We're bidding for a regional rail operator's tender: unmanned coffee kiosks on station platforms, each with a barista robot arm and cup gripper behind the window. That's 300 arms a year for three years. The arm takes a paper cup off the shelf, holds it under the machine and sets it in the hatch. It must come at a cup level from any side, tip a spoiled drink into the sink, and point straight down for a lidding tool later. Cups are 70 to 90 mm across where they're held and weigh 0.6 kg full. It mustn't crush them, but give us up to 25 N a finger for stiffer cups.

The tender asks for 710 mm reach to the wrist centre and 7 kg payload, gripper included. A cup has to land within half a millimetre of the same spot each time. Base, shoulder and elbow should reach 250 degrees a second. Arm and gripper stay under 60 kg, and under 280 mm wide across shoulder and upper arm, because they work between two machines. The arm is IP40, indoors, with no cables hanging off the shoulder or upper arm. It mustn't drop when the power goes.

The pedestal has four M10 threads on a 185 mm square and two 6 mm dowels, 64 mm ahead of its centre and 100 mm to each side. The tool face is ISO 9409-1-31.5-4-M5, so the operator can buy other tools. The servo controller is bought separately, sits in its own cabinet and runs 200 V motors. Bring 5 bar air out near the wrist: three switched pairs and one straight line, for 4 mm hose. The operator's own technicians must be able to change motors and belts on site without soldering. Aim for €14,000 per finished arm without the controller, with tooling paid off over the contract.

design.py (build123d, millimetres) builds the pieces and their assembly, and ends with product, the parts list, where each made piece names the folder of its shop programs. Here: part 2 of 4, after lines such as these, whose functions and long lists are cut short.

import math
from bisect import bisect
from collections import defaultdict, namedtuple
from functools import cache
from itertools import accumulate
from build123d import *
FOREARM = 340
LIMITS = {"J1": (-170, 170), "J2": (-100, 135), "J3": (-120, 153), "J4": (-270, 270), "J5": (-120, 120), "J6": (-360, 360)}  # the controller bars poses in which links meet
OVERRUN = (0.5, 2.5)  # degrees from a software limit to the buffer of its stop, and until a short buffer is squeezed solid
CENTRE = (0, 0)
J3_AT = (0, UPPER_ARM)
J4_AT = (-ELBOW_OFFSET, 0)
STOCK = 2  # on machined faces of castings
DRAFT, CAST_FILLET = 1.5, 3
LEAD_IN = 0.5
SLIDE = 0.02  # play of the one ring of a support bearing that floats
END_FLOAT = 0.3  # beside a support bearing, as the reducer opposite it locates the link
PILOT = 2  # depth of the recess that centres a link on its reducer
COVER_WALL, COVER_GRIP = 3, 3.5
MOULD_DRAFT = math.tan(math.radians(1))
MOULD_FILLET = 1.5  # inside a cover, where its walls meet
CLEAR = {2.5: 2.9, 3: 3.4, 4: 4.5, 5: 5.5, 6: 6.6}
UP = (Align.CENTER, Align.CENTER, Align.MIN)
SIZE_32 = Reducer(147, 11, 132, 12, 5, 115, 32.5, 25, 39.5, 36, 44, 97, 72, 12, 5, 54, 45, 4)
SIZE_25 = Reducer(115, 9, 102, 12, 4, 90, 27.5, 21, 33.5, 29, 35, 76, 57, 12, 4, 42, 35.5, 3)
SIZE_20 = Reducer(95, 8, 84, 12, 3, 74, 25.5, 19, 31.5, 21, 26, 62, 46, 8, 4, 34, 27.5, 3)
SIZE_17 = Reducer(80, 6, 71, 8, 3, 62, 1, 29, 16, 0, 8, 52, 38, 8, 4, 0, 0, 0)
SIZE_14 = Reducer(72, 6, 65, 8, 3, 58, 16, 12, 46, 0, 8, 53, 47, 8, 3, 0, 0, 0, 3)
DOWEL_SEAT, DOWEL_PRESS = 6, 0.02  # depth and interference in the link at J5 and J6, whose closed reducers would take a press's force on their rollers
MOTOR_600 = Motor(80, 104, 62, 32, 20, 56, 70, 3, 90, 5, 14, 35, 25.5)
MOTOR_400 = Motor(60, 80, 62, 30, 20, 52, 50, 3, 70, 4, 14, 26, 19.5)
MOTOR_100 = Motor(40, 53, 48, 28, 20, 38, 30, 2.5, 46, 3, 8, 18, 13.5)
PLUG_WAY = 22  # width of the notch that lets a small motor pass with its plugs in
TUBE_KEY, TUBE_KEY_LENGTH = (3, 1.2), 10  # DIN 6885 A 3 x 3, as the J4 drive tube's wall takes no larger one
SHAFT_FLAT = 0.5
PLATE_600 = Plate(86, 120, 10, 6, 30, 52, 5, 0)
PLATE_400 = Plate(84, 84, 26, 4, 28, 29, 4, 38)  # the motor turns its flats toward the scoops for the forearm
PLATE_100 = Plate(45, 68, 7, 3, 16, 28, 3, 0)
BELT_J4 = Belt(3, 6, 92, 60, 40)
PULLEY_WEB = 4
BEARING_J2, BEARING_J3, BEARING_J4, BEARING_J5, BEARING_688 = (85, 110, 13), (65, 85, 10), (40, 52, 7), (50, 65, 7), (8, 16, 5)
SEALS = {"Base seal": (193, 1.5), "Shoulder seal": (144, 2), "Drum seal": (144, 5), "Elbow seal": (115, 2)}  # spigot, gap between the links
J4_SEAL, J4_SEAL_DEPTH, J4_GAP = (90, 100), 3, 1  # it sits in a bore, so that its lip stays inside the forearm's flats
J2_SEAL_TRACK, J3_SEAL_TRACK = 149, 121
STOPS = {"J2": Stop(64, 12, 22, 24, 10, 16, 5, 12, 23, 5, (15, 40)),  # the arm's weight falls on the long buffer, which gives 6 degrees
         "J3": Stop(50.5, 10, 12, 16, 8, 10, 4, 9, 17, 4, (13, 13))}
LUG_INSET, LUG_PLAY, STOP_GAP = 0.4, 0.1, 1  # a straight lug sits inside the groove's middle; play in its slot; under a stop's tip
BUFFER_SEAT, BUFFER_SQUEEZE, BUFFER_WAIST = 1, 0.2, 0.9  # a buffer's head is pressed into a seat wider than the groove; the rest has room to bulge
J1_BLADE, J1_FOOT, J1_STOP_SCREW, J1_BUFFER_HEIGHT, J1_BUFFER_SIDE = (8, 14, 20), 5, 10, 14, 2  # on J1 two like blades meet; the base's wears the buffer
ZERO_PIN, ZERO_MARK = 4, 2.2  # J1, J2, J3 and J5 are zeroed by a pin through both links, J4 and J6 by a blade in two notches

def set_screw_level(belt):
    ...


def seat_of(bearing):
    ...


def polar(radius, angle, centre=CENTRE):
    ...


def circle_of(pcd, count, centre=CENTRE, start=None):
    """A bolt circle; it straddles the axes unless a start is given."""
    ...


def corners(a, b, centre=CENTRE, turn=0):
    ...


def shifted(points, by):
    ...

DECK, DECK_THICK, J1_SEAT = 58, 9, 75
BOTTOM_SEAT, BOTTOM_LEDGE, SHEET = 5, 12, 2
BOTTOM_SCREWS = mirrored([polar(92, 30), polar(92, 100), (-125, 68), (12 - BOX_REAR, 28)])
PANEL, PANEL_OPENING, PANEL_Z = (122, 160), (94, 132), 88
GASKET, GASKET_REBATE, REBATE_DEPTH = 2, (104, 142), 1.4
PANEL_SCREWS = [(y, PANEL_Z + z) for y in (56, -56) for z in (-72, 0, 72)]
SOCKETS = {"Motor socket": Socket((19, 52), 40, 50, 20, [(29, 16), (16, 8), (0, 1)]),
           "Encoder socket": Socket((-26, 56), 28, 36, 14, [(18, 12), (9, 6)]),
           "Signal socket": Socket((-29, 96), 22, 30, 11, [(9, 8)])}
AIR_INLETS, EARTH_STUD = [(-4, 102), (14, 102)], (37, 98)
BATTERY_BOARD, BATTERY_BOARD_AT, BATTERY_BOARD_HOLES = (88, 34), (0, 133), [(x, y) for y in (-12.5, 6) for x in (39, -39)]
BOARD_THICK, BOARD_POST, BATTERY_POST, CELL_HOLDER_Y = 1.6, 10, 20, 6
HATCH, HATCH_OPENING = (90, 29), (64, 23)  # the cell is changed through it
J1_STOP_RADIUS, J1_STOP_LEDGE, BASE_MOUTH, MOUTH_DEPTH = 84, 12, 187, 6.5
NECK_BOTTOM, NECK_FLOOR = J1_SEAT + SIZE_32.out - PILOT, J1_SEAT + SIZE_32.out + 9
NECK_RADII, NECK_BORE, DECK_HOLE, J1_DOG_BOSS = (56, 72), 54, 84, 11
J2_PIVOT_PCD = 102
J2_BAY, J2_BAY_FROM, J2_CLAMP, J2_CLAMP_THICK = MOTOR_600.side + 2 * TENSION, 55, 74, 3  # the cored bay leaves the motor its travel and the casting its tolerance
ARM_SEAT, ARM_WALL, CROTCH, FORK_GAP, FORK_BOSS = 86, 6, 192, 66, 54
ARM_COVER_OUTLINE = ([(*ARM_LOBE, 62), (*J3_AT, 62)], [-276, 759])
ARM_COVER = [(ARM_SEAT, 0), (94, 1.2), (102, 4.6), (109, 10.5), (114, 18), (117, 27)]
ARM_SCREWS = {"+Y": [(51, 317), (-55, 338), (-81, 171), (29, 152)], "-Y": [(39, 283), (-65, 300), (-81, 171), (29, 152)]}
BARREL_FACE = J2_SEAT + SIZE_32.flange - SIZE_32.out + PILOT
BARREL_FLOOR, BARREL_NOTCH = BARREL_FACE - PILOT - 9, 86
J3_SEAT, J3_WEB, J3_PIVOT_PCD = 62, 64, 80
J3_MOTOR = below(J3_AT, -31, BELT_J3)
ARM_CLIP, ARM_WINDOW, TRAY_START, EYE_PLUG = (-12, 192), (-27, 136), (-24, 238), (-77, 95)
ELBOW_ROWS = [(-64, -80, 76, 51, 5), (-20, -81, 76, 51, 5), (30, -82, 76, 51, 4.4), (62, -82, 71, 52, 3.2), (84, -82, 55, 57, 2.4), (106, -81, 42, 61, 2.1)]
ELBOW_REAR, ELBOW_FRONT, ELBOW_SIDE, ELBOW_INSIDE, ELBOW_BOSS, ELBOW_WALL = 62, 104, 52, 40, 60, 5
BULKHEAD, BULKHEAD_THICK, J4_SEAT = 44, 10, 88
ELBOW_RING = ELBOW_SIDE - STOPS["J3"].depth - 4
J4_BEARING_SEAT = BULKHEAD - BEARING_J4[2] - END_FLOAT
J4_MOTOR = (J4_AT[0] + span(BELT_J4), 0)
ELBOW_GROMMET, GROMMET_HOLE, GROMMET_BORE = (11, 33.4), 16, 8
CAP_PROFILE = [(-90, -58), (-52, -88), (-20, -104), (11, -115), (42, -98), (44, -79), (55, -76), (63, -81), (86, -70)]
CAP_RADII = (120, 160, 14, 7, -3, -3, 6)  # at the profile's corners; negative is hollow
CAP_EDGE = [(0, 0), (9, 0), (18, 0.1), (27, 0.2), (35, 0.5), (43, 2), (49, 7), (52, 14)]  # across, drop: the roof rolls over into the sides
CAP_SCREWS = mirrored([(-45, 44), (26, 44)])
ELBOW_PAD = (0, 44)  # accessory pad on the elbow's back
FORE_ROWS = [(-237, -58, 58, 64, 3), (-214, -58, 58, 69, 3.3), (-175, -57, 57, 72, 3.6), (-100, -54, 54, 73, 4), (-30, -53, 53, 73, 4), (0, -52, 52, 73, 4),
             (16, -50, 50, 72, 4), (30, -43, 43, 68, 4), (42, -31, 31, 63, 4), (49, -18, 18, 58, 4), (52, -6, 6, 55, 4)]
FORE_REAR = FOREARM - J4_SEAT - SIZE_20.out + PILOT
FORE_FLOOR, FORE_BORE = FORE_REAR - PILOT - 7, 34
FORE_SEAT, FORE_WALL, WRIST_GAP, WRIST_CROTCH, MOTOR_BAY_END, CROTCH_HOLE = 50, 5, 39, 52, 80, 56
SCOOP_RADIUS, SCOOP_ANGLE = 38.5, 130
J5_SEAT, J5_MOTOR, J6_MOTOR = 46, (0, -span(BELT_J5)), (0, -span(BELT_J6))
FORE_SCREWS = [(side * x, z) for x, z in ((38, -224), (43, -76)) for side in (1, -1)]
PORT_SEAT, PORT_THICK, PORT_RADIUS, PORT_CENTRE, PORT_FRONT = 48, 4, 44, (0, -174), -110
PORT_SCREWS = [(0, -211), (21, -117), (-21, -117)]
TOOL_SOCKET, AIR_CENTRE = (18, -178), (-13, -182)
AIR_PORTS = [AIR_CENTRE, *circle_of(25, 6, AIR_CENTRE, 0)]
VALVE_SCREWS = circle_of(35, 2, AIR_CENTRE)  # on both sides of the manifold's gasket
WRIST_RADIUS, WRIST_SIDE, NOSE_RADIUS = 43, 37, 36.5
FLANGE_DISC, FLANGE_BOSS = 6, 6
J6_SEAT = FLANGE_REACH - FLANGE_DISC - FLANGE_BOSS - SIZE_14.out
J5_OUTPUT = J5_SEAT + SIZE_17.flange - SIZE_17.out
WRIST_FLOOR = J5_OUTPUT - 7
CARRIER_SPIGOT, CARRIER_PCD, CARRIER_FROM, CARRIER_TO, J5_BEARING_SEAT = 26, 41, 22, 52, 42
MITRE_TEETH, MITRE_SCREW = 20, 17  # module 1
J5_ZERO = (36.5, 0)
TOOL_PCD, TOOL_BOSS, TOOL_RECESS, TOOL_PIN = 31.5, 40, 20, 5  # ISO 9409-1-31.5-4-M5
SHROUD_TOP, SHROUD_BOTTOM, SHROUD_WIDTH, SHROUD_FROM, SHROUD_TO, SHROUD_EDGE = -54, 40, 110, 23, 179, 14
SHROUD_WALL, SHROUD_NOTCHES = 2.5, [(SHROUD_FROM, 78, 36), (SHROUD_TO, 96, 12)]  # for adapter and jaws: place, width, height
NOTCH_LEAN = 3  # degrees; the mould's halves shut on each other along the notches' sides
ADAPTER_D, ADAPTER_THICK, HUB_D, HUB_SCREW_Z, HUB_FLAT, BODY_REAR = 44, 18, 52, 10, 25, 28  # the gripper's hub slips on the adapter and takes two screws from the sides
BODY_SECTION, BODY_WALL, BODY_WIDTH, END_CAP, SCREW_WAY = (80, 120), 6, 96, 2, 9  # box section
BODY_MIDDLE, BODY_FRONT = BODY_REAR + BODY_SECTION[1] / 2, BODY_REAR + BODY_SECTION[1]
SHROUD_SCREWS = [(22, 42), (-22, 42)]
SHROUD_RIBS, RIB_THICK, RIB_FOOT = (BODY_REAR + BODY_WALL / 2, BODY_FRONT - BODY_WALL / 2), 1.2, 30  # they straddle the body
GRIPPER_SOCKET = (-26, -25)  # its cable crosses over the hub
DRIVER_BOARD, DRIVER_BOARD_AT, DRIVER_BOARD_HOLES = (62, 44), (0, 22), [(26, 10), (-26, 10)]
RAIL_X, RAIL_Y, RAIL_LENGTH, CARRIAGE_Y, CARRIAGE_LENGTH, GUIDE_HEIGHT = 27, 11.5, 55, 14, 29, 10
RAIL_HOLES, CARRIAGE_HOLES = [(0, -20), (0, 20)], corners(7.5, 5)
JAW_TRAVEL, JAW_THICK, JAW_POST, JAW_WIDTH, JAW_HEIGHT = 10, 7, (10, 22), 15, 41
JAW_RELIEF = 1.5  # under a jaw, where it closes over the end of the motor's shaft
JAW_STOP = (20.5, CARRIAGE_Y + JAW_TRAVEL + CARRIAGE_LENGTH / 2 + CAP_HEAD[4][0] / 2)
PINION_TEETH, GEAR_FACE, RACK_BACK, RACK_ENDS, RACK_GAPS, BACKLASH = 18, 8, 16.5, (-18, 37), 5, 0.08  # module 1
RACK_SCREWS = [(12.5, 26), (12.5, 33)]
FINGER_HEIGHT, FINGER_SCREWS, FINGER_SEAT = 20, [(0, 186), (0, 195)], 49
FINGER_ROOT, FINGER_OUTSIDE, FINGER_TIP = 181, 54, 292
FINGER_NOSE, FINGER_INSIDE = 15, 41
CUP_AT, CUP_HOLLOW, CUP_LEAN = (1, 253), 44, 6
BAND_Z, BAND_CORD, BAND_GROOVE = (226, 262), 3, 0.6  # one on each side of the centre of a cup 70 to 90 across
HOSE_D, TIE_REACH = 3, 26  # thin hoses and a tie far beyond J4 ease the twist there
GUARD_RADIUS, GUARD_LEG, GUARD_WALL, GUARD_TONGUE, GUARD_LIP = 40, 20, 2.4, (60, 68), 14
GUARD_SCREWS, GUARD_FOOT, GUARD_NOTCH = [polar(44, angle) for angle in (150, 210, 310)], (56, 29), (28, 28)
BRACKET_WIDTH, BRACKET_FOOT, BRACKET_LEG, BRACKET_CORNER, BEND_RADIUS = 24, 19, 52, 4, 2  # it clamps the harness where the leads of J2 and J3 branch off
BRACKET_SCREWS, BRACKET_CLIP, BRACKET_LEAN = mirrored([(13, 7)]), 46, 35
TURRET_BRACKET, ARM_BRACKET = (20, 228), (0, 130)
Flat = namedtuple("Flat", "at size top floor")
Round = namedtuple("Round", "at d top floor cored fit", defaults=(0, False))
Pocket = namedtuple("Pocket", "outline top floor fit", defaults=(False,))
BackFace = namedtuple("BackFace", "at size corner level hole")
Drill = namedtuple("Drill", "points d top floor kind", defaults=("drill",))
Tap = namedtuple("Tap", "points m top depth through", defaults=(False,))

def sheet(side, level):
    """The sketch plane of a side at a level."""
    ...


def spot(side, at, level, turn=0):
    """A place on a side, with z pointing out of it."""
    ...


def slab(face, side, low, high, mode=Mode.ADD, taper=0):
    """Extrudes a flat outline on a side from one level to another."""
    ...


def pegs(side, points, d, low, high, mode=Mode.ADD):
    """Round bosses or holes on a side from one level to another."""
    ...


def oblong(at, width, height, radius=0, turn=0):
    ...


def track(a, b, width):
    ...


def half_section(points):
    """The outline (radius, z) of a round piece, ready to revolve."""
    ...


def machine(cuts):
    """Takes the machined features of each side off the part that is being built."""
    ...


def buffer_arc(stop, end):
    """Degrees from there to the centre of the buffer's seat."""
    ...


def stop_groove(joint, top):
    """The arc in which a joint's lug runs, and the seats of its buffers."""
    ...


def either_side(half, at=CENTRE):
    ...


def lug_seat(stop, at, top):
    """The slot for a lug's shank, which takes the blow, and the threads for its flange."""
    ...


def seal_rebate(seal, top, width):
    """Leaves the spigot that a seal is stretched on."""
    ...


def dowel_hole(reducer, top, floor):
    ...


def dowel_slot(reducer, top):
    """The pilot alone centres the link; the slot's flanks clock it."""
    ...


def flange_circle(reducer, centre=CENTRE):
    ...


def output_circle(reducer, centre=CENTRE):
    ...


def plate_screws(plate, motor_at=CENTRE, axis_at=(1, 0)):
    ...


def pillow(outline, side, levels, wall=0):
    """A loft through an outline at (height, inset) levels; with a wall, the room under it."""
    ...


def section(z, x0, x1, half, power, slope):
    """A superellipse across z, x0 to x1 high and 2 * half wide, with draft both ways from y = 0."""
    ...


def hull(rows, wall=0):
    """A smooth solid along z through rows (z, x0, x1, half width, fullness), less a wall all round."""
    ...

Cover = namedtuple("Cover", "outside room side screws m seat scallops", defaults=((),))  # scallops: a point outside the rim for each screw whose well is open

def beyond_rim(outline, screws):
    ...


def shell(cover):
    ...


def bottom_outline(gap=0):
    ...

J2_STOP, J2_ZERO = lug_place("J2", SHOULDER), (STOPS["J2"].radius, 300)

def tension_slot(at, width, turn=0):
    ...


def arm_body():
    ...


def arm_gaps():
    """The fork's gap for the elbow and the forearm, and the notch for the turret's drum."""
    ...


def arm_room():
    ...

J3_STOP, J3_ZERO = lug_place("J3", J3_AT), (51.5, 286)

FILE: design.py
ARM_CUTS = {
    "+Y": [Flat((-10, 165), (180, 490), ARM_SEAT + STOCK, ARM_SEAT),
           Round(CENTRE, seat_of(BEARING_J2), ARM_SEAT, ARM_SEAT - BEARING_J2[2], BEARING_J2[1] - 10, True),
           Round(CENTRE, BEARING_J2[1] - 6, ARM_SEAT - BEARING_J2[2], ARM_SEAT - 18, BEARING_J2[1] - 10),
           Round(J3_AT, 92, ARM_SEAT, J3_WEB, BEARING_J3[0] + 2),
           Pocket(oblong(polar(44, 90, J3_AT), 46, 23, 6.5), ARM_SEAT, J3_WEB),
           Round(J3_AT, BEARING_J3[0] + 6, J3_WEB, FORK_BOSS - 3, BEARING_J3[0] + 2, True),
           BackFace(J3_AT, J3_SEAL_TRACK + 2, 0, FORK_BOSS, BEARING_J3[0] + 6),
           Drill(output_circle(SIZE_32), 10, STOCK + 1 - BARREL_FLOOR, -BARREL_FLOOR, "spotface"),
           Drill([EYE_PLUG], 9, ARM_SEAT, ARM_SEAT - 4, "spotface"),
           Tap([EYE_PLUG], 4, ARM_SEAT - 4, 10),
           Tap(circle_of(J3_PIVOT_PCD, 6, J3_AT, 0), 4, J3_WEB, J3_WEB - FORK_BOSS, True),
           Tap([ARM_CLIP], 4, ARM_SEAT, 9),
           Tap(ARM_SCREWS["+Y"], 4, ARM_SEAT, 9),
           Tap(shifted(BRACKET_SCREWS, ARM_BRACKET), 4, ARM_SEAT, 8, True),
           *lug_seat(STOPS["J3"], J3_STOP, J3_WEB),
           Drill([polar(*J2_ZERO)], ZERO_PIN, ARM_SEAT, ARM_SEAT - 8, "ream"),
           Drill([polar(*J3_ZERO, J3_AT)], ZERO_PIN, FORK_GAP + 8, FORK_BOSS - 1, "ream"),
           seal_rebate("Shoulder seal", ARM_SEAT, 5.2),
           *stop_groove("J2", ARM_SEAT)],
    "-Y": [Flat((-12, 215), (172, 390), ARM_SEAT + STOCK, ARM_SEAT),
           Round(CENTRE, 2 * BARREL_NOTCH - 3, BARREL_FACE + STOCK, BARREL_FACE, 50),
           Round(CENTRE, SIZE_32.out_d, BARREL_FACE, BARREL_FACE - PILOT, 50, True),
           Round(J3_AT, SIZE_25.od + 1, ARM_SEAT, J3_SEAT, SIZE_25.body - 2 * STOCK),
           Round(J3_AT, SIZE_25.body, J3_SEAT, FORK_BOSS - 3, SIZE_25.body - 2 * STOCK, True),
           BackFace(J3_AT, J3_SEAL_TRACK + 2, 0, FORK_BOSS, SIZE_25.body),
           Drill(output_circle(SIZE_32), CLEAR[5], BARREL_FACE - PILOT, BARREL_FLOOR - 1),
           dowel_slot(SIZE_32, BARREL_FACE - PILOT),
           seal_rebate("Drum seal", BARREL_FACE, 12.2),
           Tap(flange_circle(SIZE_25, J3_AT), 4, J3_SEAT, J3_SEAT - FORK_BOSS, True),
           Tap(plate_screws(PLATE_400, J3_MOTOR, J3_AT), 4, ARM_SEAT, 8, True),
           Tap(ARM_SCREWS["-Y"], 4, ARM_SEAT, 9)],
}


def make_upper_arm():
    with BuildPart() as arm:
        add(arm_body())
        add(arm_gaps(), mode=Mode.SUBTRACT)
        add(arm_room(), mode=Mode.SUBTRACT)
        machine(ARM_CUTS)
    return arm.part


def arm_cover(side):
    return Cover(pillow(ARM_COVER_OUTLINE, side, ARM_COVER), pillow(ARM_COVER_OUTLINE, side, ARM_COVER, COVER_WALL), side, ARM_SCREWS[side], 4, ARM_SEAT,
                 beyond_rim(ARM_COVER_OUTLINE, ARM_SCREWS[side]))


def make_left_arm_cover():
    return shell(arm_cover("+Y"))


def make_right_arm_cover():
    return shell(arm_cover("-Y"))


# ================================================================ elbow
@cache
def elbow_body():
    with BuildPart() as body:
        add(hull(ELBOW_ROWS))
        for side in ("+Y", "-Y"):
            with Locations(spot(side, CENTRE, ELBOW_INSIDE)):
                Cone(ELBOW_BOSS + 1, ELBOW_BOSS, ELBOW_SIDE + STOCK - ELBOW_INSIDE, align=UP)
        slab(oblong(ELBOW_PAD, 44, 22, 10), "-X", 78, 84.5, taper=20)
    return body.part


@cache
def elbow_room():
    with BuildSketch() as ring:  # round the bearing and under the stop's groove, with a way for the harness
        Circle(ELBOW_BOSS)
        add(oblong((ELBOW_GROMMET[0], -BULKHEAD - 10), GROMMET_HOLE + 3, 20), mode=Mode.SUBTRACT)
    with BuildPart() as room:
        add(hull([(ELBOW_ROWS[0][0] - 1, *ELBOW_ROWS[0][1:]), *ELBOW_ROWS[1:]], ELBOW_WALL))
        slab(oblong(CENTRE, 200, 200), "+Z", J4_SEAT - 11, 120, Mode.SUBTRACT)  # front wall
        slab(oblong(CENTRE, 200, 200), "-Z", BULKHEAD - BULKHEAD_THICK, BULKHEAD + STOCK, Mode.SUBTRACT)
        for side in ("+Y", "-Y"):
            pegs(side, [CENTRE], 2 * ELBOW_BOSS, ELBOW_INSIDE + 4, ELBOW_SIDE, Mode.SUBTRACT)
        pegs("+Y", [CENTRE], 2 * ELBOW_BOSS, ELBOW_INSIDE + 2, ELBOW_SIDE, Mode.SUBTRACT)
        slab(ring.face(), "+Y", ELBOW_RING, ELBOW_SIDE, Mode.SUBTRACT)
        pegs("-Y", [CENTRE], SIZE_25.out_d, ELBOW_INSIDE - STOCK, ELBOW_SIDE, Mode.SUBTRACT)
        for x, y in CAP_SCREWS:
            slab(track((x, y), (x, 1.2 * y), 11), "-Z", BULKHEAD, ELBOW_REAR + 5, Mode.SUBTRACT)
        pegs("+Z", [J4_AT], SIZE_20.body - 2 * STOCK, 70, ELBOW_FRONT)
        pegs("+Z", [J4_AT], SIZE_20.od - 1, J4_SEAT + STOCK, ELBOW_FRONT + 3)
        pegs("-Z", [J4_AT], BEARING_J4[1] - 8, 0, BULKHEAD + 5)
        slab(oblong(J4_MOTOR, MOTOR_100.side + 6, MOTOR_100.side + 4, 5), "-Z", 0, BULKHEAD + 5)
        slab(oblong((J4_MOTOR[0], 18), PLUG_WAY, 34, 4), "-Z", 0, BULKHEAD + 5)
        pegs("+Y", [CENTRE], BEARING_J3[1] - 10, 30, ELBOW_SIDE + 3)
        pegs("-Y", [CENTRE], 40, 30, ELBOW_SIDE + 3)
    return room.part


ELBOW_CUTS = {
    "+Y": [Flat(CENTRE, (122, 122), ELBOW_SIDE + STOCK, ELBOW_SIDE),
           Round(CENTRE, seat_of(BEARING_J3), ELBOW_SIDE, ELBOW_SIDE - BEARING_J3[2], BEARING_J3[1] - 10, True),
           Round(CENTRE, BEARING_J3[1] - 5, ELBOW_SIDE - BEARING_J3[2], ELBOW_RING - 1, BEARING_J3[1] - 10),
           Drill(output_circle(SIZE_25), 8, STOCK + 1 - ELBOW_INSIDE, -ELBOW_INSIDE, "spotface"),
           Drill([polar(*J3_ZERO)], ZERO_PIN, ELBOW_SIDE, ELBOW_SIDE - 6, "ream"),
           seal_rebate("Elbow seal", ELBOW_SIDE, 4.2),
           *stop_groove("J3", ELBOW_SIDE)],
    "-Y": [Flat(CENTRE, (122, 122), ELBOW_SIDE + STOCK, ELBOW_SIDE),
           Round(CENTRE, SIZE_25.out_d, ELBOW_SIDE, ELBOW_SIDE - PILOT, 40, True),
           seal_rebate("Elbow seal", ELBOW_SIDE, 4.2),
           dowel_slot(SIZE_25, ELBOW_SIDE - PILOT),
           Drill(output_circle(SIZE_25), CLEAR[4], ELBOW_SIDE - PILOT, ELBOW_INSIDE - 1)],
    "+Z": [Flat(J4_AT, (126, 126), ELBOW_FRONT + STOCK, ELBOW_FRONT),
           Round(J4_AT, SIZE_20.od + 2, ELBOW_FRONT, J4_SEAT, SIZE_20.body - 2 * STOCK),
           Round(J4_AT, J4_SEAL[1], ELBOW_FRONT, ELBOW_FRONT - J4_SEAL_DEPTH, SIZE_20.od + 2, True),
           Pocket(track(polar(55, 180, J4_AT), polar(64, 180, J4_AT), ZERO_MARK), ELBOW_FRONT, ELBOW_FRONT - 2),
           Round(J4_AT, SIZE_20.body, J4_SEAT, J4_SEAT - 12, SIZE_20.body - 2 * STOCK, True),
           Tap(flange_circle(SIZE_20, J4_AT), 3, J4_SEAT, 7)],
    "-Z": [Flat((-2, 0), (160, 112), ELBOW_REAR + STOCK, ELBOW_REAR),
           Pocket(oblong(J4_MOTOR, PLATE_100.length + 4, PLATE_100.width + 1, 6.5), BULKHEAD + STOCK, BULKHEAD),
           Pocket(track(*either_side(7.5, (18.5, 27.5)), 13), BULKHEAD + STOCK, BULKHEAD),  # leaves no feather edge between the plate's seat and the grommet's hole
           Round(J4_AT, BEARING_J4[1] + 8, BULKHEAD + STOCK, BULKHEAD, BEARING_J4[1] - 8),
           Round(J4_AT, BEARING_J4[1] + SLIDE, BULKHEAD, J4_BEARING_SEAT, BEARING_J4[1] - 8, True),
           Round(J4_AT, BEARING_J4[1] - 3.5, J4_BEARING_SEAT, BULKHEAD - BULKHEAD_THICK - 1, BEARING_J4[1] - 8),
           Drill([ELBOW_GROMMET], GROMMET_HOLE, BULKHEAD + STOCK + 1, BULKHEAD - BULKHEAD_THICK),
           Tap(plate_screws(PLATE_100, J4_MOTOR, J4_AT), 3, BULKHEAD, BULKHEAD_THICK, True),
           Drill(shifted(GUARD_SCREWS, J4_AT), 12, BULKHEAD + STOCK, BULKHEAD, "spotface"),
           Tap(shifted(GUARD_SCREWS, J4_AT), 4, BULKHEAD, BULKHEAD_THICK, True),
           Tap(CAP_SCREWS, 4, ELBOW_REAR, 9)],
}


def make_elbow_housing():
    with BuildPart() as elbow:
        add(elbow_body())
        add(elbow_room(), mode=Mode.SUBTRACT)
        machine(ELBOW_CUTS)
    return elbow.part


def cap_body(wall=0):
    """The elbow's section, carried on backward and cut off by the cap's stepped roof."""
    with BuildSketch() as profile:
        Polygon(*CAP_PROFILE, (CAP_PROFILE[-1][0], -30), (CAP_PROFILE[0][0], -30), align=None)
        if wall:
            offset(amount=-wall, kind=Kind.INTERSECTION)
        for (x, z), radius in zip(CAP_PROFILE[1:], CAP_RADII):
            fillet(profile.vertices().sort_by_distance((x, z))[0], abs(radius - wall))
    edge = [(y * (1 - wall / 100), drop) for y, drop in CAP_EDGE]
    levels = [(-y, drop) for y, drop in edge[:0:-1]] + edge
    roof = Solid.make_loft([sheet("+Y", y) * Pos(0, drop) * profile.face().outer_wire() for y, drop in levels])
    _, x0, x1, half, power = ELBOW_ROWS[0]
    with BuildPart() as body:
        insets = {bool(wall) - ELBOW_REAR: wall, -ELBOW_REAR - 60: wall + 60 * MOULD_DRAFT}
        add(Solid.make_loft([section(z, x0 + inset, x1 - inset, half - inset, power, math.tan(math.radians(DRAFT))) for z, inset in insets.items()]))
        add(roof, mode=Mode.INTERSECT)
    return body.part


def elbow_cap():
    with BuildPart() as room:
        add(cap_body(2.5))
        rim = room.faces().sort_by(Axis.Z)[-1].edges()
        left, right = (face.edges() for face in room.faces().sort_by(lambda face: face.bounding_box().size.X * face.bounding_box().size.Z)[-2:])
        fillet([edge for edge in left + right if edge not in rim and (edge in left) != (edge in right)], MOULD_FILLET)  # between the sides and the roof
    return Cover(cap_body(), room.part, "-Z", CAP_SCREWS, 4, ELBOW_REAR, [(x, 1.5 * y) for x, y in CAP_SCREWS])


def make_elbow_cap():
    return shell(elbow_cap())


# ================================================================ forearm
def scoops(radius):
    """The room that the wrist's nose sweeps above and below the fork, to 10 degrees past the software limits of J5."""
    with BuildPart() as swept:
        with Locations(Rot(0, SCOOP_ANGLE, 0), Rot(0, -SCOOP_ANGLE, 180)):
            with Locations((0, 0, 10)):
                Cylinder(radius, 125, align=UP)
    return swept.part


def port_outline(grow=0):
    with BuildSketch() as outline:
        with Locations(PORT_CENTRE):
            Circle(PORT_RADIUS + grow)
            Rectangle(2 * (PORT_RADIUS + grow), PORT_FRONT - PORT_CENTRE[1] + grow, align=(Align.CENTER, Align.MIN))
        fillet(outline.vertices().group_by(Axis.Y)[-1], 12 + grow)
    return outline.face()


def motor_window(grow=0):
    """One window for both motors, with a way beside each for its plugs and a finger."""
    width = MOTOR_100.side + 4 + 2 * grow
    with BuildSketch() as window:
        add(oblong((0, (J5_MOTOR[1] + J6_MOTOR[1]) / 2 - 1), width, J5_MOTOR[1] - J6_MOTOR[1] + width + 2, 4))
        for _, z in (J5_MOTOR, J6_MOTOR):
            add(oblong((25, z), 30 + 2 * grow, PLUG_WAY + 2 * grow, 6))
    return window.face()


@cache
def forearm_body():
    with BuildPart() as body:
        add(hull(FORE_ROWS))
        Box(200, 2 * (FORE_SEAT + STOCK), 600, mode=Mode.INTERSECT)
    return body.part


@cache
def forearm_gap():
    with BuildPart() as gap:
        slab(oblong((0, 65 - WRIST_CROTCH), 2 * WRIST_GAP, 130, 12), "+X", -80, 80)
        add(scoops(SCOOP_RADIUS))
    return gap.part


@cache
def forearm_room():
    inside = FORE_SEAT - 7
    with BuildPart() as room:
        slab(oblong((3, 0), 88, 2 * inside, 16), "-Z", MOTOR_BAY_END, FORE_FLOOR - STOCK)
        fillet(room.faces().filter_by(Axis.Z).edges(), CAST_FILLET)
        add(scoops(SCOOP_RADIUS + FORE_WALL), mode=Mode.SUBTRACT)
        slab(motor_window(), "+Y", -FORE_SEAT - 3, FORE_SEAT + 3)
        slab(oblong((0, -165), 70, 80, 12), "-X", 0, 62)  # under the port plate
        pegs("-Z", [CENTRE], FORE_BORE - 2 * STOCK, 200, FORE_REAR + 3)
        pegs("-Z", [CENTRE], CROTCH_HOLE, WRIST_CROTCH - 5, MOTOR_BAY_END + 5)
        pegs("+Y", [CENTRE], SIZE_17.body - 5, -FORE_SEAT - 3, FORE_SEAT + 3)
    return room.part


FORE_CUTS = {
    "-Y": [Flat((0, -92), (112, 296), FORE_SEAT + STOCK, FORE_SEAT),
           Round(CENTRE, SIZE_17.od + 1, FORE_SEAT, J5_SEAT, SIZE_17.body - 5),
           Round(CENTRE, SIZE_17.body, J5_SEAT, WRIST_GAP - 1, SIZE_17.body - 5, True),
           Tap(flange_circle(SIZE_17), 3, J5_SEAT, J5_SEAT - WRIST_GAP, True),
           Tap(plate_screws(PLATE_100, J5_MOTOR, CENTRE), 3, FORE_SEAT, 7, True),
           Tap(FORE_SCREWS, 3, FORE_SEAT, 8)],
    "+Y": [Flat((0, -92), (112, 296), FORE_SEAT + STOCK, FORE_SEAT),
           Round(CENTRE, BEARING_J5[1] + SLIDE, FORE_SEAT, J5_BEARING_SEAT, SIZE_17.body - 5, True),
           Round(CENTRE, BEARING_J5[1] - 4, J5_BEARING_SEAT, WRIST_GAP - 1, SIZE_17.body - 5),
           Drill([J5_ZERO], ZERO_PIN, FORE_SEAT, WRIST_GAP - 1, "ream"),
           Tap(plate_screws(PLATE_100, J6_MOTOR, CENTRE), 3, FORE_SEAT, 7, True),
           Tap(FORE_SCREWS, 3, FORE_SEAT, 8)],
    "-Z": [Flat(CENTRE, (120, 110), FORE_REAR + STOCK, FORE_REAR),
           Round(CENTRE, SIZE_20.out_d, FORE_REAR, FORE_REAR - PILOT, FORE_BORE - 2 * STOCK, True),
           Round(CENTRE, FORE_BORE, FORE_REAR - PILOT, FORE_FLOOR - 3, FORE_BORE - 2 * STOCK, True),
           BackFace(CENTRE, 55, 0, FORE_FLOOR, FORE_BORE),
           dowel_slot(SIZE_20, FORE_REAR - PILOT),
           Drill(output_circle(SIZE_20), CLEAR[4], FORE_REAR - PILOT, FORE_FLOOR - 1)],
    "-X": [Pocket(port_outline(0.2), 58, PORT_SEAT),
           Pocket(track((0, -FORE_REAR - 3), (0, 7 - FORE_REAR), ZERO_MARK), 58, 56.5),
           Tap(PORT_SCREWS, 3, PORT_SEAT, 7, True)],
}


def make_forearm():
    with BuildPart() as forearm:
        add(forearm_body())
        add(forearm_gap(), mode=Mode.SUBTRACT)
        add(forearm_room(), mode=Mode.SUBTRACT)
        machine(FORE_CUTS)
    return forearm.part


def forearm_cover():
    wall = 2.5
    with BuildPart() as outside:
        add(hull(FORE_ROWS))
        slab(oblong((0, 150 - FORE_REAR), 140, 300), "+Y", FORE_SEAT, 90, Mode.INTERSECT, DRAFT)
    with BuildPart() as room:
        add(hull([(z - wall * max(z, 0) / FORE_ROWS[-1][0], *rest) for z, *rest in FORE_ROWS], wall))
        slab(oblong((0, 150 + wall - FORE_REAR), 140, 300), "+Y", FORE_SEAT - 1, 90, Mode.INTERSECT, DRAFT)
        fillet(room.faces().sort_by(Axis.Z)[0].edges().sort_by(Axis.Y)[-1], MOULD_FILLET)
    return Cover(outside.part, room.part, "+Y", FORE_SCREWS, 3, FORE_SEAT)


def make_forearm_cover():
    return shell(forearm_cover())


PORT_CUTS = {"+Z": [Drill(PORT_SCREWS + VALVE_SCREWS, CLEAR[3], PORT_THICK, 0), Tap(AIR_PORTS, 5, PORT_THICK, PORT_THICK, True), Tap([TOOL_SOCKET], 16, PORT_THICK, PORT_THICK, True)]}


def make_port_plate():
    with BuildPart() as plate:
        extrude(port_outline(), PORT_THICK)
        machine(PORT_CUTS)
    return plate.part


# ================================================================ wrist
@cache
def wrist_body():
    with BuildPart() as body:
        with Locations(spot("+Y", CENTRE, 0, 90), spot("-Y", CENTRE, 0, 90)):
            Cone(WRIST_RADIUS + 0.5, WRIST_RADIUS - 0.5, WRIST_SIDE + STOCK, align=UP)
        ends = body.faces().filter_by(Axis.Y)
        fillet(ends.edges(), 7)
        Cylinder(NOSE_RADIUS, J6_SEAT + STOCK, align=UP)
    return body.part


@cache
def wrist_room():
    with BuildPart() as room:
        pegs("+Y", [CENTRE], 68, STOCK - WRIST_FLOOR, CARRIER_FROM + 3)
        fillet(room.edges().filter_by(GeomType.CIRCLE), 5)
        pegs("+Y", [CENTRE], CARRIER_SPIGOT - 2 * STOCK, 0, WRIST_SIDE + 3)
        pegs("+Z", [CENTRE], 27, 0, J6_SEAT)
        pegs("+Z", [CENTRE], SIZE_14.body - 2 * STOCK, J6_SEAT - SIZE_14.depth + 1, J6_SEAT + 3)
        pegs("-Y", [CENTRE], SIZE_17.body - 2, J5_OUTPUT + PILOT + STOCK, WRIST_SIDE + 3)
    return room.part


WRIST_CUTS = {
    "-Y": [Flat(CENTRE, (90, 90), WRIST_SIDE + STOCK, WRIST_SIDE),
           Round(CENTRE, SIZE_17.body + 2, WRIST_SIDE, J5_OUTPUT + PILOT),
           Round(CENTRE, SIZE_17.out_d, J5_OUTPUT + PILOT, J5_OUTPUT, 0, True),
           dowel_hole(SIZE_17, J5_OUTPUT, WRIST_FLOOR - 3),
           Drill(output_circle(SIZE_17), CLEAR[4], J5_OUTPUT, WRIST_FLOOR - 3)],
    "+Y": [Flat(CENTRE, (90, 90), WRIST_SIDE + STOCK, WRIST_SIDE),
           Round(CENTRE, CARRIER_SPIGOT, WRIST_SIDE, CARRIER_FROM + 2, CARRIER_SPIGOT - 2 * STOCK, True),
           Drill(output_circle(SIZE_17), 7.5, WRIST_SIDE, -WRIST_FLOOR, "spotface"),  # ways and seats for the output's screws; the bevel carrier covers them
           Drill([J5_ZERO], ZERO_PIN, WRIST_SIDE, WRIST_SIDE - 6, "ream"),
           Tap(circle_of(CARRIER_PCD, 4), 3, WRIST_SIDE, 12, True)],
    "+Z": [Flat(CENTRE, (76, 76), J6_SEAT + STOCK, J6_SEAT),
           Round(CENTRE, SIZE_14.body, J6_SEAT, J6_SEAT - SIZE_14.depth - 1, 27, True),
           Pocket(track((-34, 0), (-39, 0), ZERO_MARK), J6_SEAT, J6_SEAT - 2),
           Tap(flange_circle(SIZE_14), 3, J6_SEAT, 7)],
}


def make_wrist_housing():
    with BuildPart() as wrist:
        add(wrist_body())
        add(wrist_room(), mode=Mode.SUBTRACT)
        machine(WRIST_CUTS)
    return wrist.part


# ================================================================ turned pieces
# Outside and bore as steps (diameter, from z, to z), rising along z.
Turned = namedtuple("Turned", "outside bore cuts", defaults=((), {}))


def contour(steps, bore=False):
    """Points (radius, z) along the steps, with every outer corner chamfered."""
    points, way = [], 1 if bore else -1
    for k, (d, low, high) in enumerate(steps):
        edge = min(LEAD_IN, (high - low) / 4)
        starts = k == 0 or way * (steps[k - 1][0] - d) > 2 * edge
        ends = k == len(steps) - 1 or way * (steps[k + 1][0] - d) > 2 * edge
        points += [(d / 2 + way * edge, low), (d / 2, low + edge)] if starts else [(d / 2, low)]
        points += [(d / 2, high - edge), (d / 2 + way * edge, high)] if ends else [(d / 2, high)]
    return points


def turned(piece):
    inside = contour(piece.bore, True) or [(0, piece.outside[0][1]), (0, piece.outside[-1][2])]
    with BuildPart() as part:
        revolve(half_section(contour(piece.outside) + inside[::-1]), Axis.Z)
        machine(piece.cuts)
    return part.part


def pivot(bearing, pcd):
    """A hollow trunnion: flange on the cheek, pilot in it, nose in the bearing. Two threads in the flange jack it out."""
    d, _, width = bearing
    return Turned([(pcd + 10, -4, 0), (d + 5.97, 0, 10), (d + 5, 10, 12 - END_FLOAT), (d - SLIDE, 12 - END_FLOAT, 12 + width)], [(d - 8, -4, 12 + width)],
                  {"-Z": [Drill(circle_of(pcd, 6, start=0), CLEAR[4], 4, 0), Tap(circle_of(pcd, 2), 4, 4, 4, True)]})


J2_PIVOT, J3_PIVOT = pivot(BEARING_J2, J2_PIVOT_PCD), pivot(BEARING_J3, J3_PIVOT_PCD)
J4_INPUT, J4_TUBE_END = J4_SEAT - SIZE_20.tail, -BULKHEAD - MOTOR_100.out
TUBE_RADIUS, TUBE_KEY_Z = BEARING_J4[0] / 2, J4_TUBE_END + 9
TUBE_KEYWAY, TUBE_FLAT_Z = TUBE_RADIUS + TUBE_KEY[1] - TUBE_KEY[0], -BULKHEAD - MOTOR_100.belt_at - set_screw_level(BELT_J4)


def tube_keyway():
    half = (TUBE_KEY_LENGTH - TUBE_KEY[0]) / 2
    return Pocket(track((0, TUBE_KEY_Z - half), (0, TUBE_KEY_Z + half), TUBE_KEY[0]), TUBE_RADIUS, TUBE_KEYWAY)

J4_TUBE = Turned([(BEARING_J4[0] - 0.02, J4_TUBE_END, -BULKHEAD - 2), (BEARING_J4[0] + 0.01, -BULKHEAD, BEARING_J4[2] - BULKHEAD), (43, BEARING_J4[2] - BULKHEAD, J4_INPUT + 3)],
                 [(34, J4_TUBE_END, J4_INPUT - PULLEY_WEB), (22, J4_INPUT - PULLEY_WEB, J4_INPUT), (SIZE_20.in_d + 0.03, J4_INPUT, J4_INPUT + 3)],
                 {"+Z": [Drill(circle_of(SIZE_20.in_pcd, 6), CLEAR[3], J4_INPUT, J4_INPUT - PULLEY_WEB)],
                  "+X": [tube_keyway()],
                  "-Y": [Pocket(track(*either_side(7, (0, TUBE_FLAT_Z)), 4.2), TUBE_RADIUS, TUBE_RADIUS - SHAFT_FLAT)]})
CARRIER_LIP = J5_BEARING_SEAT + BEARING_J5[2] + END_FLOAT
GREASE_PORT = output_circle(SIZE_17)[-2]  # over the way that leads to the mitre gears' mesh
BEVEL_CARRIER = Turned([(CARRIER_SPIGOT - 0.03, CARRIER_FROM, WRIST_SIDE), (BEARING_J5[0] + 0.01, WRIST_SIDE, CARRIER_LIP), (54, CARRIER_LIP, CARRIER_TO)],
                       [(seat_of(BEARING_688), CARRIER_FROM, CARRIER_FROM + 5), (14, CARRIER_FROM + 5, CARRIER_TO - 5), (seat_of(BEARING_688), CARRIER_TO - 5, CARRIER_TO)],
                       {"+Z": [Drill(circle_of(CARRIER_PCD, 4), CLEAR[3], CARRIER_TO, WRIST_SIDE), Tap([GREASE_PORT], 4, CARRIER_TO, CARRIER_TO - WRIST_SIDE, True)]})
CROSS_SHAFT_END = FORE_SEAT + MOTOR_100.out
CROSS_SHAFT = Turned([(7.975, 9, CARRIER_TO), (10.4, CARRIER_TO, CARRIER_TO + 1.5), (7.975, CARRIER_TO + 1.5, CROSS_SHAFT_END)], (),
                     {"+X": [Pocket(track((-7, z), (7, z), 4.2), 4, 4 - SHAFT_FLAT) for z in (MITRE_SCREW, CARRIER_TO + 4.3)]})
FLANGE_BACK = -FLANGE_DISC - FLANGE_BOSS
TOOL_SCREWS, TOOL_PIN_AT = circle_of(TOOL_PCD, 4), (TOOL_PCD / 2, 0)
TOOL_FLANGE = Turned([(57, FLANGE_BACK - PILOT, -FLANGE_BOSS), (TOOL_BOSS - 0.02, -FLANGE_BOSS, 0)],
                     [(SIZE_14.out_d + 0.03, FLANGE_BACK - PILOT, FLANGE_BACK), (14, FLANGE_BACK, -6), (TOOL_RECESS, -6, 0)],
                     {"+Z": [Drill(output_circle(SIZE_14), CLEAR[3], -FLANGE_BOSS, FLANGE_BACK), Drill([TOOL_PIN_AT], TOOL_PIN, 0, -7, "ream"), Tap(TOOL_SCREWS, 5, 0, -FLANGE_BACK, True),
                             dowel_hole(SIZE_14, -FLANGE_BOSS, FLANGE_BACK), Pocket(track((-25, 0), (-31, 0), ZERO_MARK), -FLANGE_BOSS, -FLANGE_BOSS - 0.6)]})
GRIPPER_ADAPTER = Turned([(TOOL_RECESS - 0.03, -4, 0), (ADAPTER_D - 0.04, 0, ADAPTER_THICK)], (),
                         {"+Z": [Drill(TOOL_SCREWS, 9, ADAPTER_THICK, ADAPTER_THICK - 6, "spotface"), Drill(TOOL_SCREWS, CLEAR[5], ADAPTER_THICK - 6, 0),
                                 Drill([TOOL_PIN_AT], TOOL_PIN - DOWEL_PRESS, ADAPTER_THICK, 0, "ream")],
                          **{side: [Tap([(0, HUB_SCREW_Z)], 5, ADAPTER_D / 2, 11)] for side in ("+Y", "-Y")}})
GRIPPER_HUB = Turned([(HUB_D, 2, BODY_REAR), (TOOL_RECESS - 0.03, BODY_REAR, BODY_REAR + 4)], [(ADAPTER_D, 2, ADAPTER_THICK), (14, ADAPTER_THICK, BODY_REAR + 4)],
                     {"+Z": [Drill([TOOL_PIN_AT], TOOL_PIN + SLIDE, BODY_REAR, ADAPTER_THICK, "ream"), Tap(TOOL_SCREWS, 5, BODY_REAR, BODY_REAR - ADAPTER_THICK, True)],
                      **{side: [Drill([(0, HUB_SCREW_Z)], 10, HUB_D / 2, HUB_FLAT, "spotface"), Drill([(0, HUB_SCREW_Z)], CLEAR[5], HUB_FLAT, ADAPTER_D / 2 - 1)] for side in ("+Y", "-Y")}})


def make_shoulder_pivot():
    return turned(J2_PIVOT)


def make_elbow_pivot():
    return turned(J3_PIVOT)


def make_j4_drive_tube():
    return turned(J4_TUBE)


def make_bevel_carrier():
    return turned(BEVEL_CARRIER)


def make_cross_shaft():
    return turned(CROSS_SHAFT)


def make_tool_flange():
    return turned(TOOL_FLANGE)


def make_gripper_adapter():
    return turned(GRIPPER_ADAPTER)


def make_gripper_hub():
    return turned(GRIPPER_HUB)


def guide_sleeve(reducer, seat, floor, length):
    """A bell-mouthed tube that keeps the harness off a reducer's spinning bore; its collar sits in the driven link."""
    outer = reducer.bore / 2 - 1
    inner, collar = outer - 1.3, seat / 2 - 0.15
    with BuildPart() as sleeve:
        revolve(half_section([(inner, 3 - length), (inner + 0.2, 1 - length), (inner + 0.6, -length), (outer, -length), (outer, 3 - floor), (collar - LEAD_IN, 3 - floor), (collar, 3.5 - floor),
                              (collar, 0), (collar + 2, 0), (collar + 2, 2), (inner + 3, 2), (inner + 0.8, 0.8), (inner, -2)]), Axis.Z)
    return sleeve.part


def make_j1_guide_sleeve():
    return guide_sleeve(SIZE_32, NECK_BORE, 9, NECK_FLOOR - DECK + MOTOR_600.out)


def make_j4_guide_sleeve():
    with BuildPart() as sleeve:
        add(guide_sleeve(SIZE_20, FORE_BORE, 7, FOREARM - FORE_FLOOR + BULKHEAD + GUARD_LEG + 4))
        slab(oblong((0, -12), 8, 7.6, 1), "+Z", 1, TIE_REACH - 4)
        slab(oblong((0, -GROMMET_BORE / 2 - 3.5), 8, 6, 1), "+Z", TIE_REACH - 8, TIE_REACH + 3)  # tongue for the cable tie
        slab(oblong((0, -GROMMET_BORE / 2 - 4.5), 8, 8, 1), "+Z", TIE_REACH + 3, TIE_REACH + 5)  # keeps the tie on
    return sleeve.part


def make_coil_guard():
    """A tray on three hollow legs over the J4 belt, with J4 as its z. The harness comes up through the notch; the lip closes its coil's room at the cap's step."""
    floor, (length, width) = BULKHEAD + GUARD_LEG, GUARD_TONGUE
    with BuildSketch() as tray:
        Circle(GUARD_RADIUS)
        add(oblong((length / 2, 0), length, width))
        add([track(CENTRE, at, 13) for at in GUARD_SCREWS])
        add(track(GUARD_NOTCH, polar(GUARD_RADIUS, 90, GUARD_NOTCH), 22), mode=Mode.SUBTRACT)
    with BuildPart() as guard:
        slab(tray.face(), "-Z", floor, floor + GUARD_WALL)
        slab(oblong((length - GUARD_WALL / 2, 0), GUARD_WALL, width), "-Z", floor, floor + GUARD_LIP)
        pegs("-Z", GUARD_SCREWS, 11, BULKHEAD, floor)
        pegs("-Z", [GUARD_FOOT], 6, BULKHEAD + PLATE_100.thick + 0.2, floor)  # over the motor's plate: the tongue cannot be pressed onto the pulley
        pegs("-Z", GUARD_SCREWS, 8.2, BULKHEAD + GUARD_WALL, floor + GUARD_WALL, Mode.SUBTRACT)
        pegs("-Z", GUARD_SCREWS, CLEAR[4], BULKHEAD, floor, Mode.SUBTRACT)
        pegs("-Z", [CENTRE], SIZE_20.bore, floor, floor + GUARD_WALL, Mode.SUBTRACT)
    return guard.part


# ================================================================ stops and their buffers
# They bear the peak torque and cushion a jog, or a link that sinks against its shorted motor with the brake released.
# From working speed the controller brakes ahead of the limit.
def lug_tiers(stop):
    """Nose, shank and flange as (outline, top, floor); the flange lies on the cheek at z = 0."""
    tip = stop.shank + SEALS["Shoulder seal"][1] + stop.depth - STOP_GAP
    return [(oblong(CENTRE, stop.nose, stop.width, 1), tip, stop.shank), (track(*either_side(stop.nose / 2), stop.width), stop.shank, 0),
            (track(*either_side(stop.screw), stop.flange_width), 0, -stop.flange)]


def lug_holes(stop):
    return [Drill(either_side(stop.screw), CLEAR[stop.m], 0, -stop.flange)]


J1_STOP_TIERS = [(oblong(CENTRE, *J1_BLADE[:2], 2), J1_FOOT + J1_BLADE[2], J1_FOOT), (track(*either_side(J1_STOP_SCREW), J1_BLADE[1]), J1_FOOT, 0)]
J1_STOP_HOLES = [Drill(either_side(J1_STOP_SCREW), CLEAR[6], J1_FOOT, 0)]


def stepped_block(tiers, holes=()):
    with BuildPart() as block:
        for outline, top, floor in tiers:
            slab(outline, "+Z", floor, top)
        if holes:
            machine({"+Z": holes})
    return block.part


def make_j1_stop():
    return stepped_block(J1_STOP_TIERS, J1_STOP_HOLES)


def stop_lug(stop):
    return stepped_block(lug_tiers(stop), lug_holes(stop))


def buffer_tiers(stop, end):
    """The joint's axis is z, and the lug stands on +x."""
    arc = buffer_arc(stop, end)
    with BuildSketch() as outline:
        SlotArc(Edge.make_circle(stop.radius, start_angle=0, end_angle=arc), BUFFER_WAIST * stop.groove)
        add(oblong(CENTRE, 4 * stop.radius, stop.nose), mode=Mode.SUBTRACT)
        with Locations(Rot(0, 0, arc) * Pos(stop.radius, 0) * Rot(0, 0, -90)):
            Circle((stop.groove + BUFFER_SEAT + BUFFER_SQUEEZE) / 2)
        fillet(outline.vertices().sort_by(Axis.Y)[-2:], 4.2)
    return [(outline.face(), stop.depth, 0)]


def groove_buffer(stop, end=0):
    return stepped_block(buffer_tiers(stop, end))


def j1_buffer_tiers():
    """A collar whose flanks lie flat on the turret's blade at both ends of the range; J1 lies on +y."""
    axis_at, apart = (0, J1_STOP_RADIUS), 180 - LIMITS["J1"][1] - OVERRUN[0]
    half = J1_BLADE[1] / 2 + J1_BUFFER_SIDE
    with BuildSketch() as outline:
        with Locations(axis_at):
            Circle(J1_STOP_RADIUS + half)
        Rectangle(3 * J1_BLADE[0], 2 * half, mode=Mode.INTERSECT)
        for turn in (apart, -apart):
            add(oblong(polar(J1_STOP_RADIUS, turn - 90, axis_at), J1_BLADE[0], 4 * half, 0, turn), mode=Mode.SUBTRACT)
    return [(outline.face(), J1_BUFFER_HEIGHT, 0)]


J1_BUFFER_HOLE = [Pocket(oblong(CENTRE, J1_BLADE[0] - BUFFER_SQUEEZE, J1_BLADE[1] - BUFFER_SQUEEZE, 2.1), J1_BUFFER_HEIGHT, -0.5)]


def make_j1_buffer():
    return stepped_block(j1_buffer_tiers(), J1_BUFFER_HOLE)


# ================================================================ sheet pieces and boards
def flat_piece(outline, thick, holes, slots=()):
    with BuildPart() as piece:
        with BuildSketch():
            add(outline)
            for points, d in holes:
                with Locations(points):
                    Circle(d / 2, mode=Mode.SUBTRACT)
            for slot in slots:
                add(slot, mode=Mode.SUBTRACT)
        extrude(amount=thick)
    return piece.part


def motor_plate(plate, motor):
    return flat_piece(oblong(CENTRE, plate.length, plate.width, plate.corner), plate.thick,
                      [([CENTRE], motor.pilot + 0.3), (circle_of(motor.pcd, 4, start=45 + plate.twist), CLEAR[motor.m])], [tension_slot(at, CLEAR[plate.m]) for at in plate_screws(plate)])


def make_j1_motor_plate():
    return motor_plate(PLATE_600, MOTOR_600)


def make_j3_motor_plate():
    return motor_plate(PLATE_400, MOTOR_400)


def make_wrist_motor_plate():
    return motor_plate(PLATE_100, MOTOR_100)


def make_j2_clamp_plate():
    """Slides with the J2 motor and spreads its screws' load over the slots in the casting."""
    return flat_piece(oblong(CENTRE, J2_CLAMP, J2_CLAMP, 5), J2_CLAMP_THICK, [([CENTRE], 62), (circle_of(MOTOR_600.pcd, 4), CLEAR[5])])


def make_clip_bracket():
    """An angle whose foot lies on z = 0 beside a window; its leg reaches in through the window and carries a clip on x = 0."""
    with BuildPart() as bracket:
        with BuildSketch(Plane.XZ) as angle:
            Polygon((0, -BRACKET_LEG), (SHEET, -BRACKET_LEG), (SHEET, 0), (BRACKET_FOOT, 0), (BRACKET_FOOT, SHEET), (0, SHEET), align=None)
            for corner, radius in (((SHEET, 0), BEND_RADIUS), ((0, SHEET), BEND_RADIUS + SHEET)):
                fillet(angle.vertices().sort_by_distance(corner)[0], radius)
        extrude(amount=BRACKET_WIDTH / 2, both=True)
        fillet(bracket.edges().filter_by(Axis.X).group_by(Axis.Z)[0] + bracket.edges().filter_by(Axis.Z).group_by(Axis.X)[-1], BRACKET_CORNER)
        pegs("+Z", BRACKET_SCREWS, CLEAR[4], 0, SHEET, Mode.SUBTRACT)
        pegs("+X", [(0, -BRACKET_CLIP)], CLEAR[4], 0, SHEET, Mode.SUBTRACT)
    return bracket.part


def make_bottom_plate():
    return flat_piece(bottom_outline(0.5), SHEET, [(BOTTOM_SCREWS, CLEAR[4])])


BATTERY_POSTS = shifted(BATTERY_BOARD_HOLES, BATTERY_BOARD_AT)
HATCH_AT = (BATTERY_BOARD_AT[0], BATTERY_BOARD_AT[1] + CELL_HOLDER_Y)


def make_connector_plate():
    screws = [at for socket in SOCKETS.values() for at in corners(socket.screw, socket.screw, socket.at)]
    holes = [(PANEL_SCREWS + [EARTH_STUD], CLEAR[4]), (screws + BATTERY_POSTS, CLEAR[3]), (AIR_INLETS, 10.3), *(([socket.at], socket.shell + 0.4) for socket in SOCKETS.values())]
    return flat_piece(oblong((0, PANEL_Z), *PANEL, 6), SHEET, holes, [oblong(HATCH_AT, *HATCH_OPENING, 3)])


def make_battery_hatch():
    return flat_piece(oblong(CENTRE, *HATCH, 5), SHEET, [([(x, 0) for x, _ in BATTERY_BOARD_HOLES[2:]], CLEAR[3])])


def make_connector_gasket():
    """Closed-cell foam, squeezed into its rebate until the plate lies on the base."""
    return flat_piece(oblong((0, PANEL_Z), *(size - 0.6 for size in GASKET_REBATE), 13), GASKET, [], [oblong((0, PANEL_Z), *PANEL_OPENING, 8)])


def make_battery_board():
    return flat_piece(oblong(CENTRE, *BATTERY_BOARD), BOARD_THICK, [(BATTERY_BOARD_HOLES, 3.2), ([(side * 23.24, CELL_HOLDER_Y - side * 6) for side in (1, -1)], 2.64)])


def make_gripper_board():
    return flat_piece(oblong(CENTRE, *DRIVER_BOARD), BOARD_THICK, [(DRIVER_BOARD_HOLES, 3.2)])


# ================================================================ gripper
def both_jaws(points):
    return [(side * x, side * y) for side in (1, -1) for x, y in points]


GEAR_MOTOR_SCREWS = circle_of(22, 4, start=0)
BODY_CUTS = {
    "+Z": [Drill([CENTRE], 16, BODY_FRONT, BODY_FRONT - BODY_WALL, "ream"),
           Drill(TOOL_SCREWS, SCREW_WAY, BODY_FRONT, BODY_FRONT - BODY_WALL),  # ways for the hub's screws and their key
           Drill(GEAR_MOTOR_SCREWS, CLEAR[3], BODY_FRONT, BODY_FRONT - BODY_WALL),
           Tap(both_jaws(shifted(RAIL_HOLES, (RAIL_X, RAIL_Y))), 3, BODY_FRONT, BODY_WALL, True),
           Tap(both_jaws([JAW_STOP]), 4, BODY_FRONT, BODY_WALL, True)],
    "-Z": [Drill([CENTRE], TOOL_RECESS, -BODY_REAR, -BODY_REAR - BODY_WALL, "ream"),
           Drill(TOOL_SCREWS, CLEAR[5], -BODY_REAR, -BODY_REAR - BODY_WALL),
           Drill([TOOL_PIN_AT], TOOL_PIN + 0.1, -BODY_REAR, -BODY_REAR - BODY_WALL),
           Drill(shifted(DRIVER_BOARD_HOLES, DRIVER_BOARD_AT), CLEAR[3], -BODY_REAR, -BODY_REAR - BODY_WALL),
           Tap([GRIPPER_SOCKET], 12, -BODY_REAR, BODY_WALL, True)],
    "-X": [Tap(SHROUD_SCREWS, 3, BODY_SECTION[0] / 2, BODY_WALL, True)],
}


def gripper_tube():
    with BuildPart() as tube:
        slab(oblong((0, BODY_MIDDLE), *BODY_SECTION), "+Y", -BODY_WIDTH / 2, BODY_WIDTH / 2)
        slab(oblong((0, BODY_MIDDLE), *(size - 2 * BODY_WALL for size in BODY_SECTION)), "+Y", -BODY_WIDTH, BODY_WIDTH, Mode.SUBTRACT)
    return tube.part


def make_gripper_body():
    with BuildPart() as body:
        add(gripper_tube())
        machine(BODY_CUTS)
    return body.part


def shroud_body(wall=0):
    """A hood that is open below, with draft toward its top."""
    with BuildPart() as body:
        plan = oblong((0, (SHROUD_FROM + SHROUD_TO) / 2), SHROUD_WIDTH - 2 * wall, SHROUD_TO - SHROUD_FROM - 2 * wall)
        slab(plan, "-X", -SHROUD_BOTTOM, -SHROUD_TOP - wall, taper=1)
        fillet(body.faces().sort_by(Axis.X)[0].edges().filter_by(Axis.Z), SHROUD_EDGE - wall)
        ends = body.faces().sort_by(Axis.Z)
        fillet([edge for face in (ends[0], ends[-1]) for edge in face.edges().sort_by(Axis.X)[:-1]], 6 - wall)
    return body.part


def shroud_notches():
    return [slab(oblong((0, level), width, 20), "-X", -SHROUD_BOTTOM, top, Mode.PRIVATE, NOTCH_LEAN) for level, width, top in SHROUD_NOTCHES]


def shroud_hollow():
    with BuildPart() as ribs:
        for level in SHROUD_RIBS:
            slab(oblong((0, level), SHROUD_WIDTH, RIB_THICK + 0.5), "-X", -SHROUD_TOP, RIB_FOOT, taper=0.6)
        slab(oblong((0, BODY_MIDDLE), BODY_WIDTH + 2 * END_CAP + 1.2, 200), "-X", RIB_FOOT, BODY_SECTION[0] / 2 + 0.2, Mode.SUBTRACT, 2)
    with BuildPart() as hollow:
        add(shroud_body(SHROUD_WALL))
        add(shroud_notches())
        add(ribs.part, mode=Mode.SUBTRACT)
        with Locations([spot("-X", at, BODY_SECTION[0] / 2) for at in SHROUD_SCREWS]):
            Cone(3.6, 4, -SHROUD_TOP - BODY_SECTION[0] / 2, align=UP, mode=Mode.SUBTRACT)
            Cone(CLEAR[3] / 2 + 0.2, CLEAR[3] / 2, -SHROUD_TOP - BODY_SECTION[0] / 2, align=UP)
    return hollow.part


def make_gripper_shroud():
    with BuildPart() as shroud:
        add(shroud_body())
        add(shroud_hollow(), mode=Mode.SUBTRACT)
    return shroud.part


JAW_BASE = BODY_FRONT + GUIDE_HEIGHT
JAW_SCREWS = shifted(CARRIAGE_HOLES, (RAIL_X, CARRIAGE_Y))
JAW_CUTS = {"+Z": [Drill(JAW_SCREWS + RACK_SCREWS, CLEAR[3], JAW_BASE + JAW_THICK, JAW_BASE)],
            "-Z": [Pocket(track((0, JAW_TRAVEL / 2), (0, JAW_TRAVEL), 9), -JAW_BASE, -JAW_BASE - JAW_RELIEF)],
            "+Y": [Tap(FINGER_SCREWS, 4, JAW_POST[1], JAW_POST[1] - JAW_POST[0], True)]}


def jaw_outlines():
    """The jaw's foot and its post."""
    half = JAW_WIDTH / 2
    with BuildSketch() as foot:
        Polygon((-half, JAW_POST[0]), (15, JAW_POST[0]), (15, 5), (38, 5), (38, RACK_ENDS[1]), (-half, RACK_ENDS[1]), align=None)
        fillet(foot.vertices().sort_by_distance((15, JAW_POST[0]))[0], 4.2)
    return foot.face(), oblong((0, sum(JAW_POST) / 2), JAW_WIDTH, JAW_POST[1] - JAW_POST[0])


def make_jaw():
    foot, post = jaw_outlines()
    with BuildPart() as jaw:
        slab(foot, "+Z", JAW_BASE, JAW_BASE + JAW_THICK)
        slab(post, "+Z", JAW_BASE, JAW_BASE + JAW_HEIGHT)
        machine(JAW_CUTS)
    return jaw.part


def hollow_radius(x):
    return CUP_HOLLOW - x * math.tan(math.radians(CUP_LEAN))


def cup_hollow(less=0):
    """Takes the cone that cradles the cup off the part that is being built."""
    with Locations(spot("+X", CUP_AT, 0)):
        Cone(hollow_radius(-FINGER_HEIGHT) - less, hollow_radius(FINGER_HEIGHT) - less, 2 * FINGER_HEIGHT, rotation=(0, 0, 180), mode=Mode.SUBTRACT)


def finger_outline():
    """The finger seen from above, with stock left in its hollow."""
    radius, (y, z) = hollow_radius(FINGER_HEIGHT / 2) - 0.2, CUP_AT
    nose, lip = ((across, z + way * math.sqrt(radius**2 - (across - y) ** 2)) for across, way in ((FINGER_NOSE, -1), (FINGER_INSIDE, 1)))
    with BuildSketch() as outline:
        with BuildLine():
            Polyline(nose, (FINGER_NOSE, 206), (JAW_POST[1], 203), (JAW_POST[1], FINGER_ROOT), (FINGER_OUTSIDE, FINGER_ROOT), (FINGER_OUTSIDE, 235))
            TangentArc((FINGER_OUTSIDE, 235), (FINGER_INSIDE + 6, FINGER_TIP), tangent=(0, 1))
            Polyline((FINGER_INSIDE + 6, FINGER_TIP), (FINGER_INSIDE, FINGER_TIP), lip)
            ThreePointArc(lip, (y + radius, z), nose)
        make_face()
        fillet(outline.vertices().sort_by_distance((JAW_POST[1], 203))[0], 5.5)
        fillet(outline.vertices().group_by(Axis.Y)[-1], 2)
    return outline.face()


FINGER_CUTS = {**{side: [Pocket(track((22, z), (60, z), BAND_CORD + 0.2), FINGER_HEIGHT / 2, FINGER_HEIGHT / 2 - BAND_GROOVE) for z in BAND_Z] for side in ("-X", "+X")},
               "+Y": [Drill(FINGER_SCREWS, 7.5, FINGER_OUTSIDE, FINGER_SEAT, "spotface"), Drill(FINGER_SCREWS, CLEAR[4], FINGER_OUTSIDE, JAW_POST[1])]}


def make_finger():
    with BuildPart() as finger:
        slab(finger_outline(), "+X", -FINGER_HEIGHT / 2, FINGER_HEIGHT / 2)
        cup_hollow()
        machine(FINGER_CUTS)
    return finger.part
